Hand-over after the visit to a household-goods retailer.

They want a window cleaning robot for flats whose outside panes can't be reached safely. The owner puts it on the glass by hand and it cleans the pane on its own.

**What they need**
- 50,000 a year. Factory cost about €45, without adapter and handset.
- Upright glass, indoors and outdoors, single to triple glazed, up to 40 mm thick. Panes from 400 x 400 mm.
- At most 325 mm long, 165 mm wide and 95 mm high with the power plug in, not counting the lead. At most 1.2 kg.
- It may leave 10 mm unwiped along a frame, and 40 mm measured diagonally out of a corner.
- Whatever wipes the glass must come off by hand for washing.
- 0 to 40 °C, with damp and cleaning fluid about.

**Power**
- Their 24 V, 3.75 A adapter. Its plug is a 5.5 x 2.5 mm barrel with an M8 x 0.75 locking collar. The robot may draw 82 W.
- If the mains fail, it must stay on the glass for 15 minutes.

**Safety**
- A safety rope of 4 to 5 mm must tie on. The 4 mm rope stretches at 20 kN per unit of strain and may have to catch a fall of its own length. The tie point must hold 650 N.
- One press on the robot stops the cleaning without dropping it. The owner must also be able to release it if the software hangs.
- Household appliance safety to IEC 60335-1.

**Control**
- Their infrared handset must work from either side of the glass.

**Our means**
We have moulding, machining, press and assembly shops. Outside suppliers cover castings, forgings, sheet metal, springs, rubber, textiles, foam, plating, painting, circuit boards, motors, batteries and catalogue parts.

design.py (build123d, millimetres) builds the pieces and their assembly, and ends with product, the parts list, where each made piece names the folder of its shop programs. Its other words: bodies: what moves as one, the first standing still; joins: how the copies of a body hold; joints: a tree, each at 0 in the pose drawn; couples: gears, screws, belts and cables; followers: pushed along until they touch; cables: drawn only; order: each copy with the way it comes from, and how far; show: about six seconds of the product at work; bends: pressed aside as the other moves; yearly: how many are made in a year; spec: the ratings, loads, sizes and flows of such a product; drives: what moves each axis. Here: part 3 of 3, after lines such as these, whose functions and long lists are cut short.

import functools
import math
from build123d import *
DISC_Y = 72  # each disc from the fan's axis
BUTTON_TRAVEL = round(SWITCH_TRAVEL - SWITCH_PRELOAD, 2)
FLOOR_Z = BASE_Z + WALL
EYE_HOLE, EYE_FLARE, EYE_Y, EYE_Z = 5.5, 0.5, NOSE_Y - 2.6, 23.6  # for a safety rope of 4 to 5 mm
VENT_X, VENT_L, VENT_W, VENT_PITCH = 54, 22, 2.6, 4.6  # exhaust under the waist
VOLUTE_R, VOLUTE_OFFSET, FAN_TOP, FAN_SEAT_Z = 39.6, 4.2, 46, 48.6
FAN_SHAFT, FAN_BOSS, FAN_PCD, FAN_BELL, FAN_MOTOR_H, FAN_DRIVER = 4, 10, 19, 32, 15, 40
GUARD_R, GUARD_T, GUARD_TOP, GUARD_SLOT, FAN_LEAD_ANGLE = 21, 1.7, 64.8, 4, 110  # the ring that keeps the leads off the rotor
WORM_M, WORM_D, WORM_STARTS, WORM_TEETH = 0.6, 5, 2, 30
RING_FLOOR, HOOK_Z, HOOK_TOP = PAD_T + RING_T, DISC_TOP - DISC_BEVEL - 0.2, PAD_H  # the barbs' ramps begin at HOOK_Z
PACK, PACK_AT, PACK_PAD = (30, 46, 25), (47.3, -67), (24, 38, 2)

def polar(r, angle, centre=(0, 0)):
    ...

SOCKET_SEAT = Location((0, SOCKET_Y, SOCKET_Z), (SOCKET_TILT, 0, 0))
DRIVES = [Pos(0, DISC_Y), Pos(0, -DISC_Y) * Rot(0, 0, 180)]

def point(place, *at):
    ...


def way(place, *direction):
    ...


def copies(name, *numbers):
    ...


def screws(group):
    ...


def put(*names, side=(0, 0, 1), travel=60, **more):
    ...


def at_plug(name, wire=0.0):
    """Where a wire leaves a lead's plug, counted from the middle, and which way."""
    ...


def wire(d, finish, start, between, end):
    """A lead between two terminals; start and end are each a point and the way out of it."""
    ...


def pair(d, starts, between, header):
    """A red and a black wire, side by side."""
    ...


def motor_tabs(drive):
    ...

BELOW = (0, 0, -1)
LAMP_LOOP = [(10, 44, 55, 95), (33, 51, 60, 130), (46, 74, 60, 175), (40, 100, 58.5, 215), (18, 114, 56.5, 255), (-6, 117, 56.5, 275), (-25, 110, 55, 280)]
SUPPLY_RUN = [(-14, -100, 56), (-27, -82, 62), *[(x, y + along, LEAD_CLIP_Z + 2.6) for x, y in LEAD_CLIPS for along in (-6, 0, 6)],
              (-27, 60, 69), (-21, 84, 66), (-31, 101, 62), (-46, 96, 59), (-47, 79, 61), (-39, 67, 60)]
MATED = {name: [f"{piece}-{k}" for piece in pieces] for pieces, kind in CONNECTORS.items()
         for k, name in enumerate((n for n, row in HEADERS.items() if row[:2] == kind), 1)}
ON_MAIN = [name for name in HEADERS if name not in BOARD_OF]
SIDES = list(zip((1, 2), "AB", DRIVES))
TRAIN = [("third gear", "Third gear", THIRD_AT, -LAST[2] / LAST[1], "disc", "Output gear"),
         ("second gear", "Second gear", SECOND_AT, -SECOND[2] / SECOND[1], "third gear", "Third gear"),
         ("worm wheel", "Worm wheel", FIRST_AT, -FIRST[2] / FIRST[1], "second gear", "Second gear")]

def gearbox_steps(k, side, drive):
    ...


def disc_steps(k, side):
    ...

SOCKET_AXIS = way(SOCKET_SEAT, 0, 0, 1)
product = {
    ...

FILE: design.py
    "bends": [[f"Lip seal-{k}", "Base-1"] for k in (1, 2)],  # the lip is drawn free; the base presses it down
    "followers": [{"joint": "switch", "between": ["Switch plunger-1", "Button-1"], "toward": -1}],
    "couples": [
        *[{"follows": f"{body} {side}", "drive": f"{before} {side}", "ratio": ratio, "between": [f"{piece}-{k}", f"{mate}-{k}"]}
          for k, side, _ in SIDES for body, piece, _, ratio, before, mate in TRAIN],
        *[{"follows": f"motor {side}", "drive": f"worm wheel {side}", "ratio": -WORM_TEETH / WORM_STARTS, "between": [f"Worm-{k}", f"Worm wheel-{k}"]} for k, side, _ in SIDES],
    ],
    # Discs: 8 mN m x 307 x 0.57 = 1.4 N m at 23 rpm; the bridges' limit of 0.44 A gives 1.75 N m. Wiping asks 0.9 to 1.2 N m, and 5.5 to 7.5 N of the worm.
    # Fan: 17 mN m at 20,000 rpm give 2,600 Pa through dry pads, or 28 N on each disc. Damp pads pass less air, and 22,000 rpm then give 4,100 Pa, or 45 N.
    # The controller raises the vacuum until the wiping motor's current shows 16 N of friction on its pad, and eases it to 2,600 Pa on dry glass.
    # Parked, both pads hold three times the weight. In a climbing step of 15 degrees the pivot holds alone, 1.4 times over (1.15 at a friction of 0.3).
    "drives": [
        *[{"joint": f"disc {side}", "by": [f"Drive motor-{k}", f"Drive motor shaft-{k}"], "rated": 1.3, "peak": 1.75, "speed": 136, "brake": False} for k, side, _ in SIDES],
        {"joint": "fan", "by": ["Fan motor stator-1", "Fan motor rotor-1"], "rated": 0.02, "peak": 0.04, "speed": 132000, "brake": False},
    ],
    # Rails: 24 V from a 3.75 A adapter (2.7 A in use, 3.4 A at most) through the 5 A socket, a 10 A JST VH plug, a 4 A fuse and a diode; when the mains
    # fail, 14.8 V and 1.7 A from the battery through a 3 A fuse, a switch that the controller holds on, and a second diode; 3.3 V, 0.2 A from the main board's converter.
    # The charger, fed from the mains side only, gives the battery 16.8 V and 0.25 A through a 1 A fuse.
    # Fan motor (2.3 A at most): its own driver; supply, return, speed order and tacho in the four-core lead to "fan", a 3 A JST XH.
    # Drive motors (0.36 A, 0.44 at most): one DRV8870 bridge each, with a shunt, through "motor A" and "motor B". No brakes, no encoders.
    # Inertial chip, pressure sensor and buzzer: on the main board. Lamps, infrared receiver and stop button: on the lamp board, by the seven-way flat lead.
    # A second receiver and two lamps look through the pane from the underside board, by the five-way flat lead.
    # Stop button: it pulls both bridges' current limit to nothing, and tells the controller to pause. Held for 5 s, it resets the controller through a
    # timer of its own, which drops the bridges, the fan's speed order and the battery's switch, whatever the firmware does.
    "cables": [
        *pair(1.6, [(point(SOCKET_SEAT, s * 2.5, 0, -10), way(SOCKET_SEAT, -0.6, 0, -0.8)) for s in (-1, 1)], SUPPLY_RUN, "supply"),
        *pair(1.4, [([PACK_AT[0] - 9 + 2 * s, PACK_AT[1] + PACK[1] / 2, 40], [0, 1, 0.6]) for s in (-1, 1)],
              [(34, -37, 48), (18, -27, 53), (-16, -25, 53), (-29, 0, 54), (-26, 45, 59), (-28, 78, 56)], "battery"),
        wire(1, "yellow plastic", ([PACK_AT[0] - 9, PACK_AT[1] + PACK[1] / 2, 41], [0, 1, 0.6]),
             [(34, -37, 50), (18, -27, 55), (-16, -25, 55), (-29, 0, 56), (-26, 45, 61), (-28, 78, 58)], at_plug("battery")),
        wire(3, "black rubber", ([*polar(FAN_DRIVER / 2, FAN_LEAD_ANGLE), FAN_SEAT_Z + 4.2], [*polar(1, FAN_LEAD_ANGLE), 0.2]), [(-12, 36, 57), (-20, 60, 58), (-29, 74, 54)], at_plug("fan")),
        *pair(1.2, motor_tabs(DRIVES[0]), [(37, 38, 51), (20, 32, 52), (-8, 29, 50), (-28, 32, 51)], "motor A"),
        *pair(1.2, motor_tabs(DRIVES[1]), [(-39, -37, 50), (-35, -22, 52), (-31, 0, 50), (-35, 16, 53), (-41, 32, 51)], "motor B"),
        *[wire(1, "grey plastic", at_plug("lamp in", k), [(*polar(k, across, (x, y)), z) for x, y, z, across in LAMP_LOOP], at_plug("lamps", k))
          for k in range(-3, 4)],
        *[wire(1, "grey plastic", at_plug("underside in", k), [(-51, 8 + k, 44), (-49 + k, 20, 52), (-50 + k, 32, 52)], at_plug("underside", k)) for k in range(-2, 3)],
    ],
    "order": [
        *gearbox_steps(*SIDES[0]), *gearbox_steps(*SIDES[1]),
        {"group": "impeller", "steps": [put("Impeller hub-1"), put("Impeller-1"), put("Impeller shroud-1", side=BELOW)]},
        {"group": "fan", "steps": [put("Fan housing-1"), put("Fan motor stator-1", "Fan motor driver-1", "Fan motor rotor-1"),
                                   put(*copies("Fan motor screw, nylon patch", 1, 2, 3), side=BELOW), put("@impeller", side=BELOW), put("Fan cap-1"), put(*screws("cap"))]},
        {"group": "main board", "steps": [put("Main board-1"), put("Pressure sensor-1", *[MATED[name][0] for name in ON_MAIN])]},
        {"group": "lamp board", "steps": [put("Lamp board-1"), put("Switch-1", "Switch plunger-1"), put(MATED["lamp in"][0], side=BELOW)]},
        {"group": "underside board", "steps": [put("Underside board-1"), put(MATED["underside in"][0])]},
        {"group": "top", "steps": [
            put("Top shell-1"), put("End panel-1", "Window ring-1", "Bezel-1"), put("Window-1"), put("Flank panel-1", side=(1, 0, 0)), put("Flank panel-2", side=(-1, 0, 0)),
            put("Power socket-1", side=SOCKET_AXIS), put("Socket nut-1", side=[-v for v in SOCKET_AXIS]), put("Button-1", side=BELOW),
            put("@lamp board", side=BELOW), put(*screws("lamp board"), side=BELOW), put(MATED["lamp in"][1], side=BELOW)]},
        put("Base-1"), put("Rope eye-1", "Underside window-1"), put("@underside board"), put(*screws("eye"), *screws("underside board")),
        put("Duct gasket-1"), put("Duct cover-1"), put(*screws("cover")), put("Fan gasket-1", *copies("Shaft gasket", 1, 2)),
        put("@fan"), put(*screws("fan")), put("@drive A"), put("@drive B"), put(*screws("drives")),
        put("Battery pad-1"), put("Battery-1"), put("Battery pad-2"), put("Battery strap-1"), put(*screws("strap")),
        put("@main board"), put(*screws("main board")), put("Pressure tube-1"), put(*[MATED[name][1] for name in (*ON_MAIN, "underside in")]),
        # The supply and lamp leads hang on the shell, and are plugged in while it lies beside the base
        put("@top", travel=70), put(*screws("shell"), side=BELOW), *disc_steps(1, "A"), *disc_steps(2, "B"),
        put("Power plug-1", "Plug collar-1", side=SOCKET_AXIS),
    ],
    "show": [
        {"move": {"button": BUTTON_TRAVEL}, "seconds": 0.3}, {"light": True, "move": {"button": 0, "fan": 720}, "seconds": 0.7},
        *[{"move": {"disc A": a, "disc B": b, "fan": 720 + 1440 * k}, "seconds": 1.2, "steady": True}
          for k, (a, b) in enumerate(((-15, -160), (145, -145), (130, -305), (290, -290)), 1)],
    ],
    "spec": {"grams": 1000, "volts": 24, "watts": 82, "celsius": [0, 40], "rpm": 22000,
             "flows": [{"of": "air", "bar": 0.026, "in": [0, s * (DISC_Y + 35), RING_FLOOR], "out": [s * VENT_X, -2 * VENT_PITCH, FLOOR_Z + 3], "bore": 5} for s in (1, -1)],
             "loads": [{"on": "Rope eye-1", "newtons": 650, "way": [0, -1, 0], "at": [0, EYE_Y - EYE_HOLE / 2, EYE_Z]},  # 4 mm rope (20 kN a unit of strain) catches a fall of its own length
                       {"joint": "disc A", "newton_metres": 1.75}]},  # a pad stalls against the frame
}
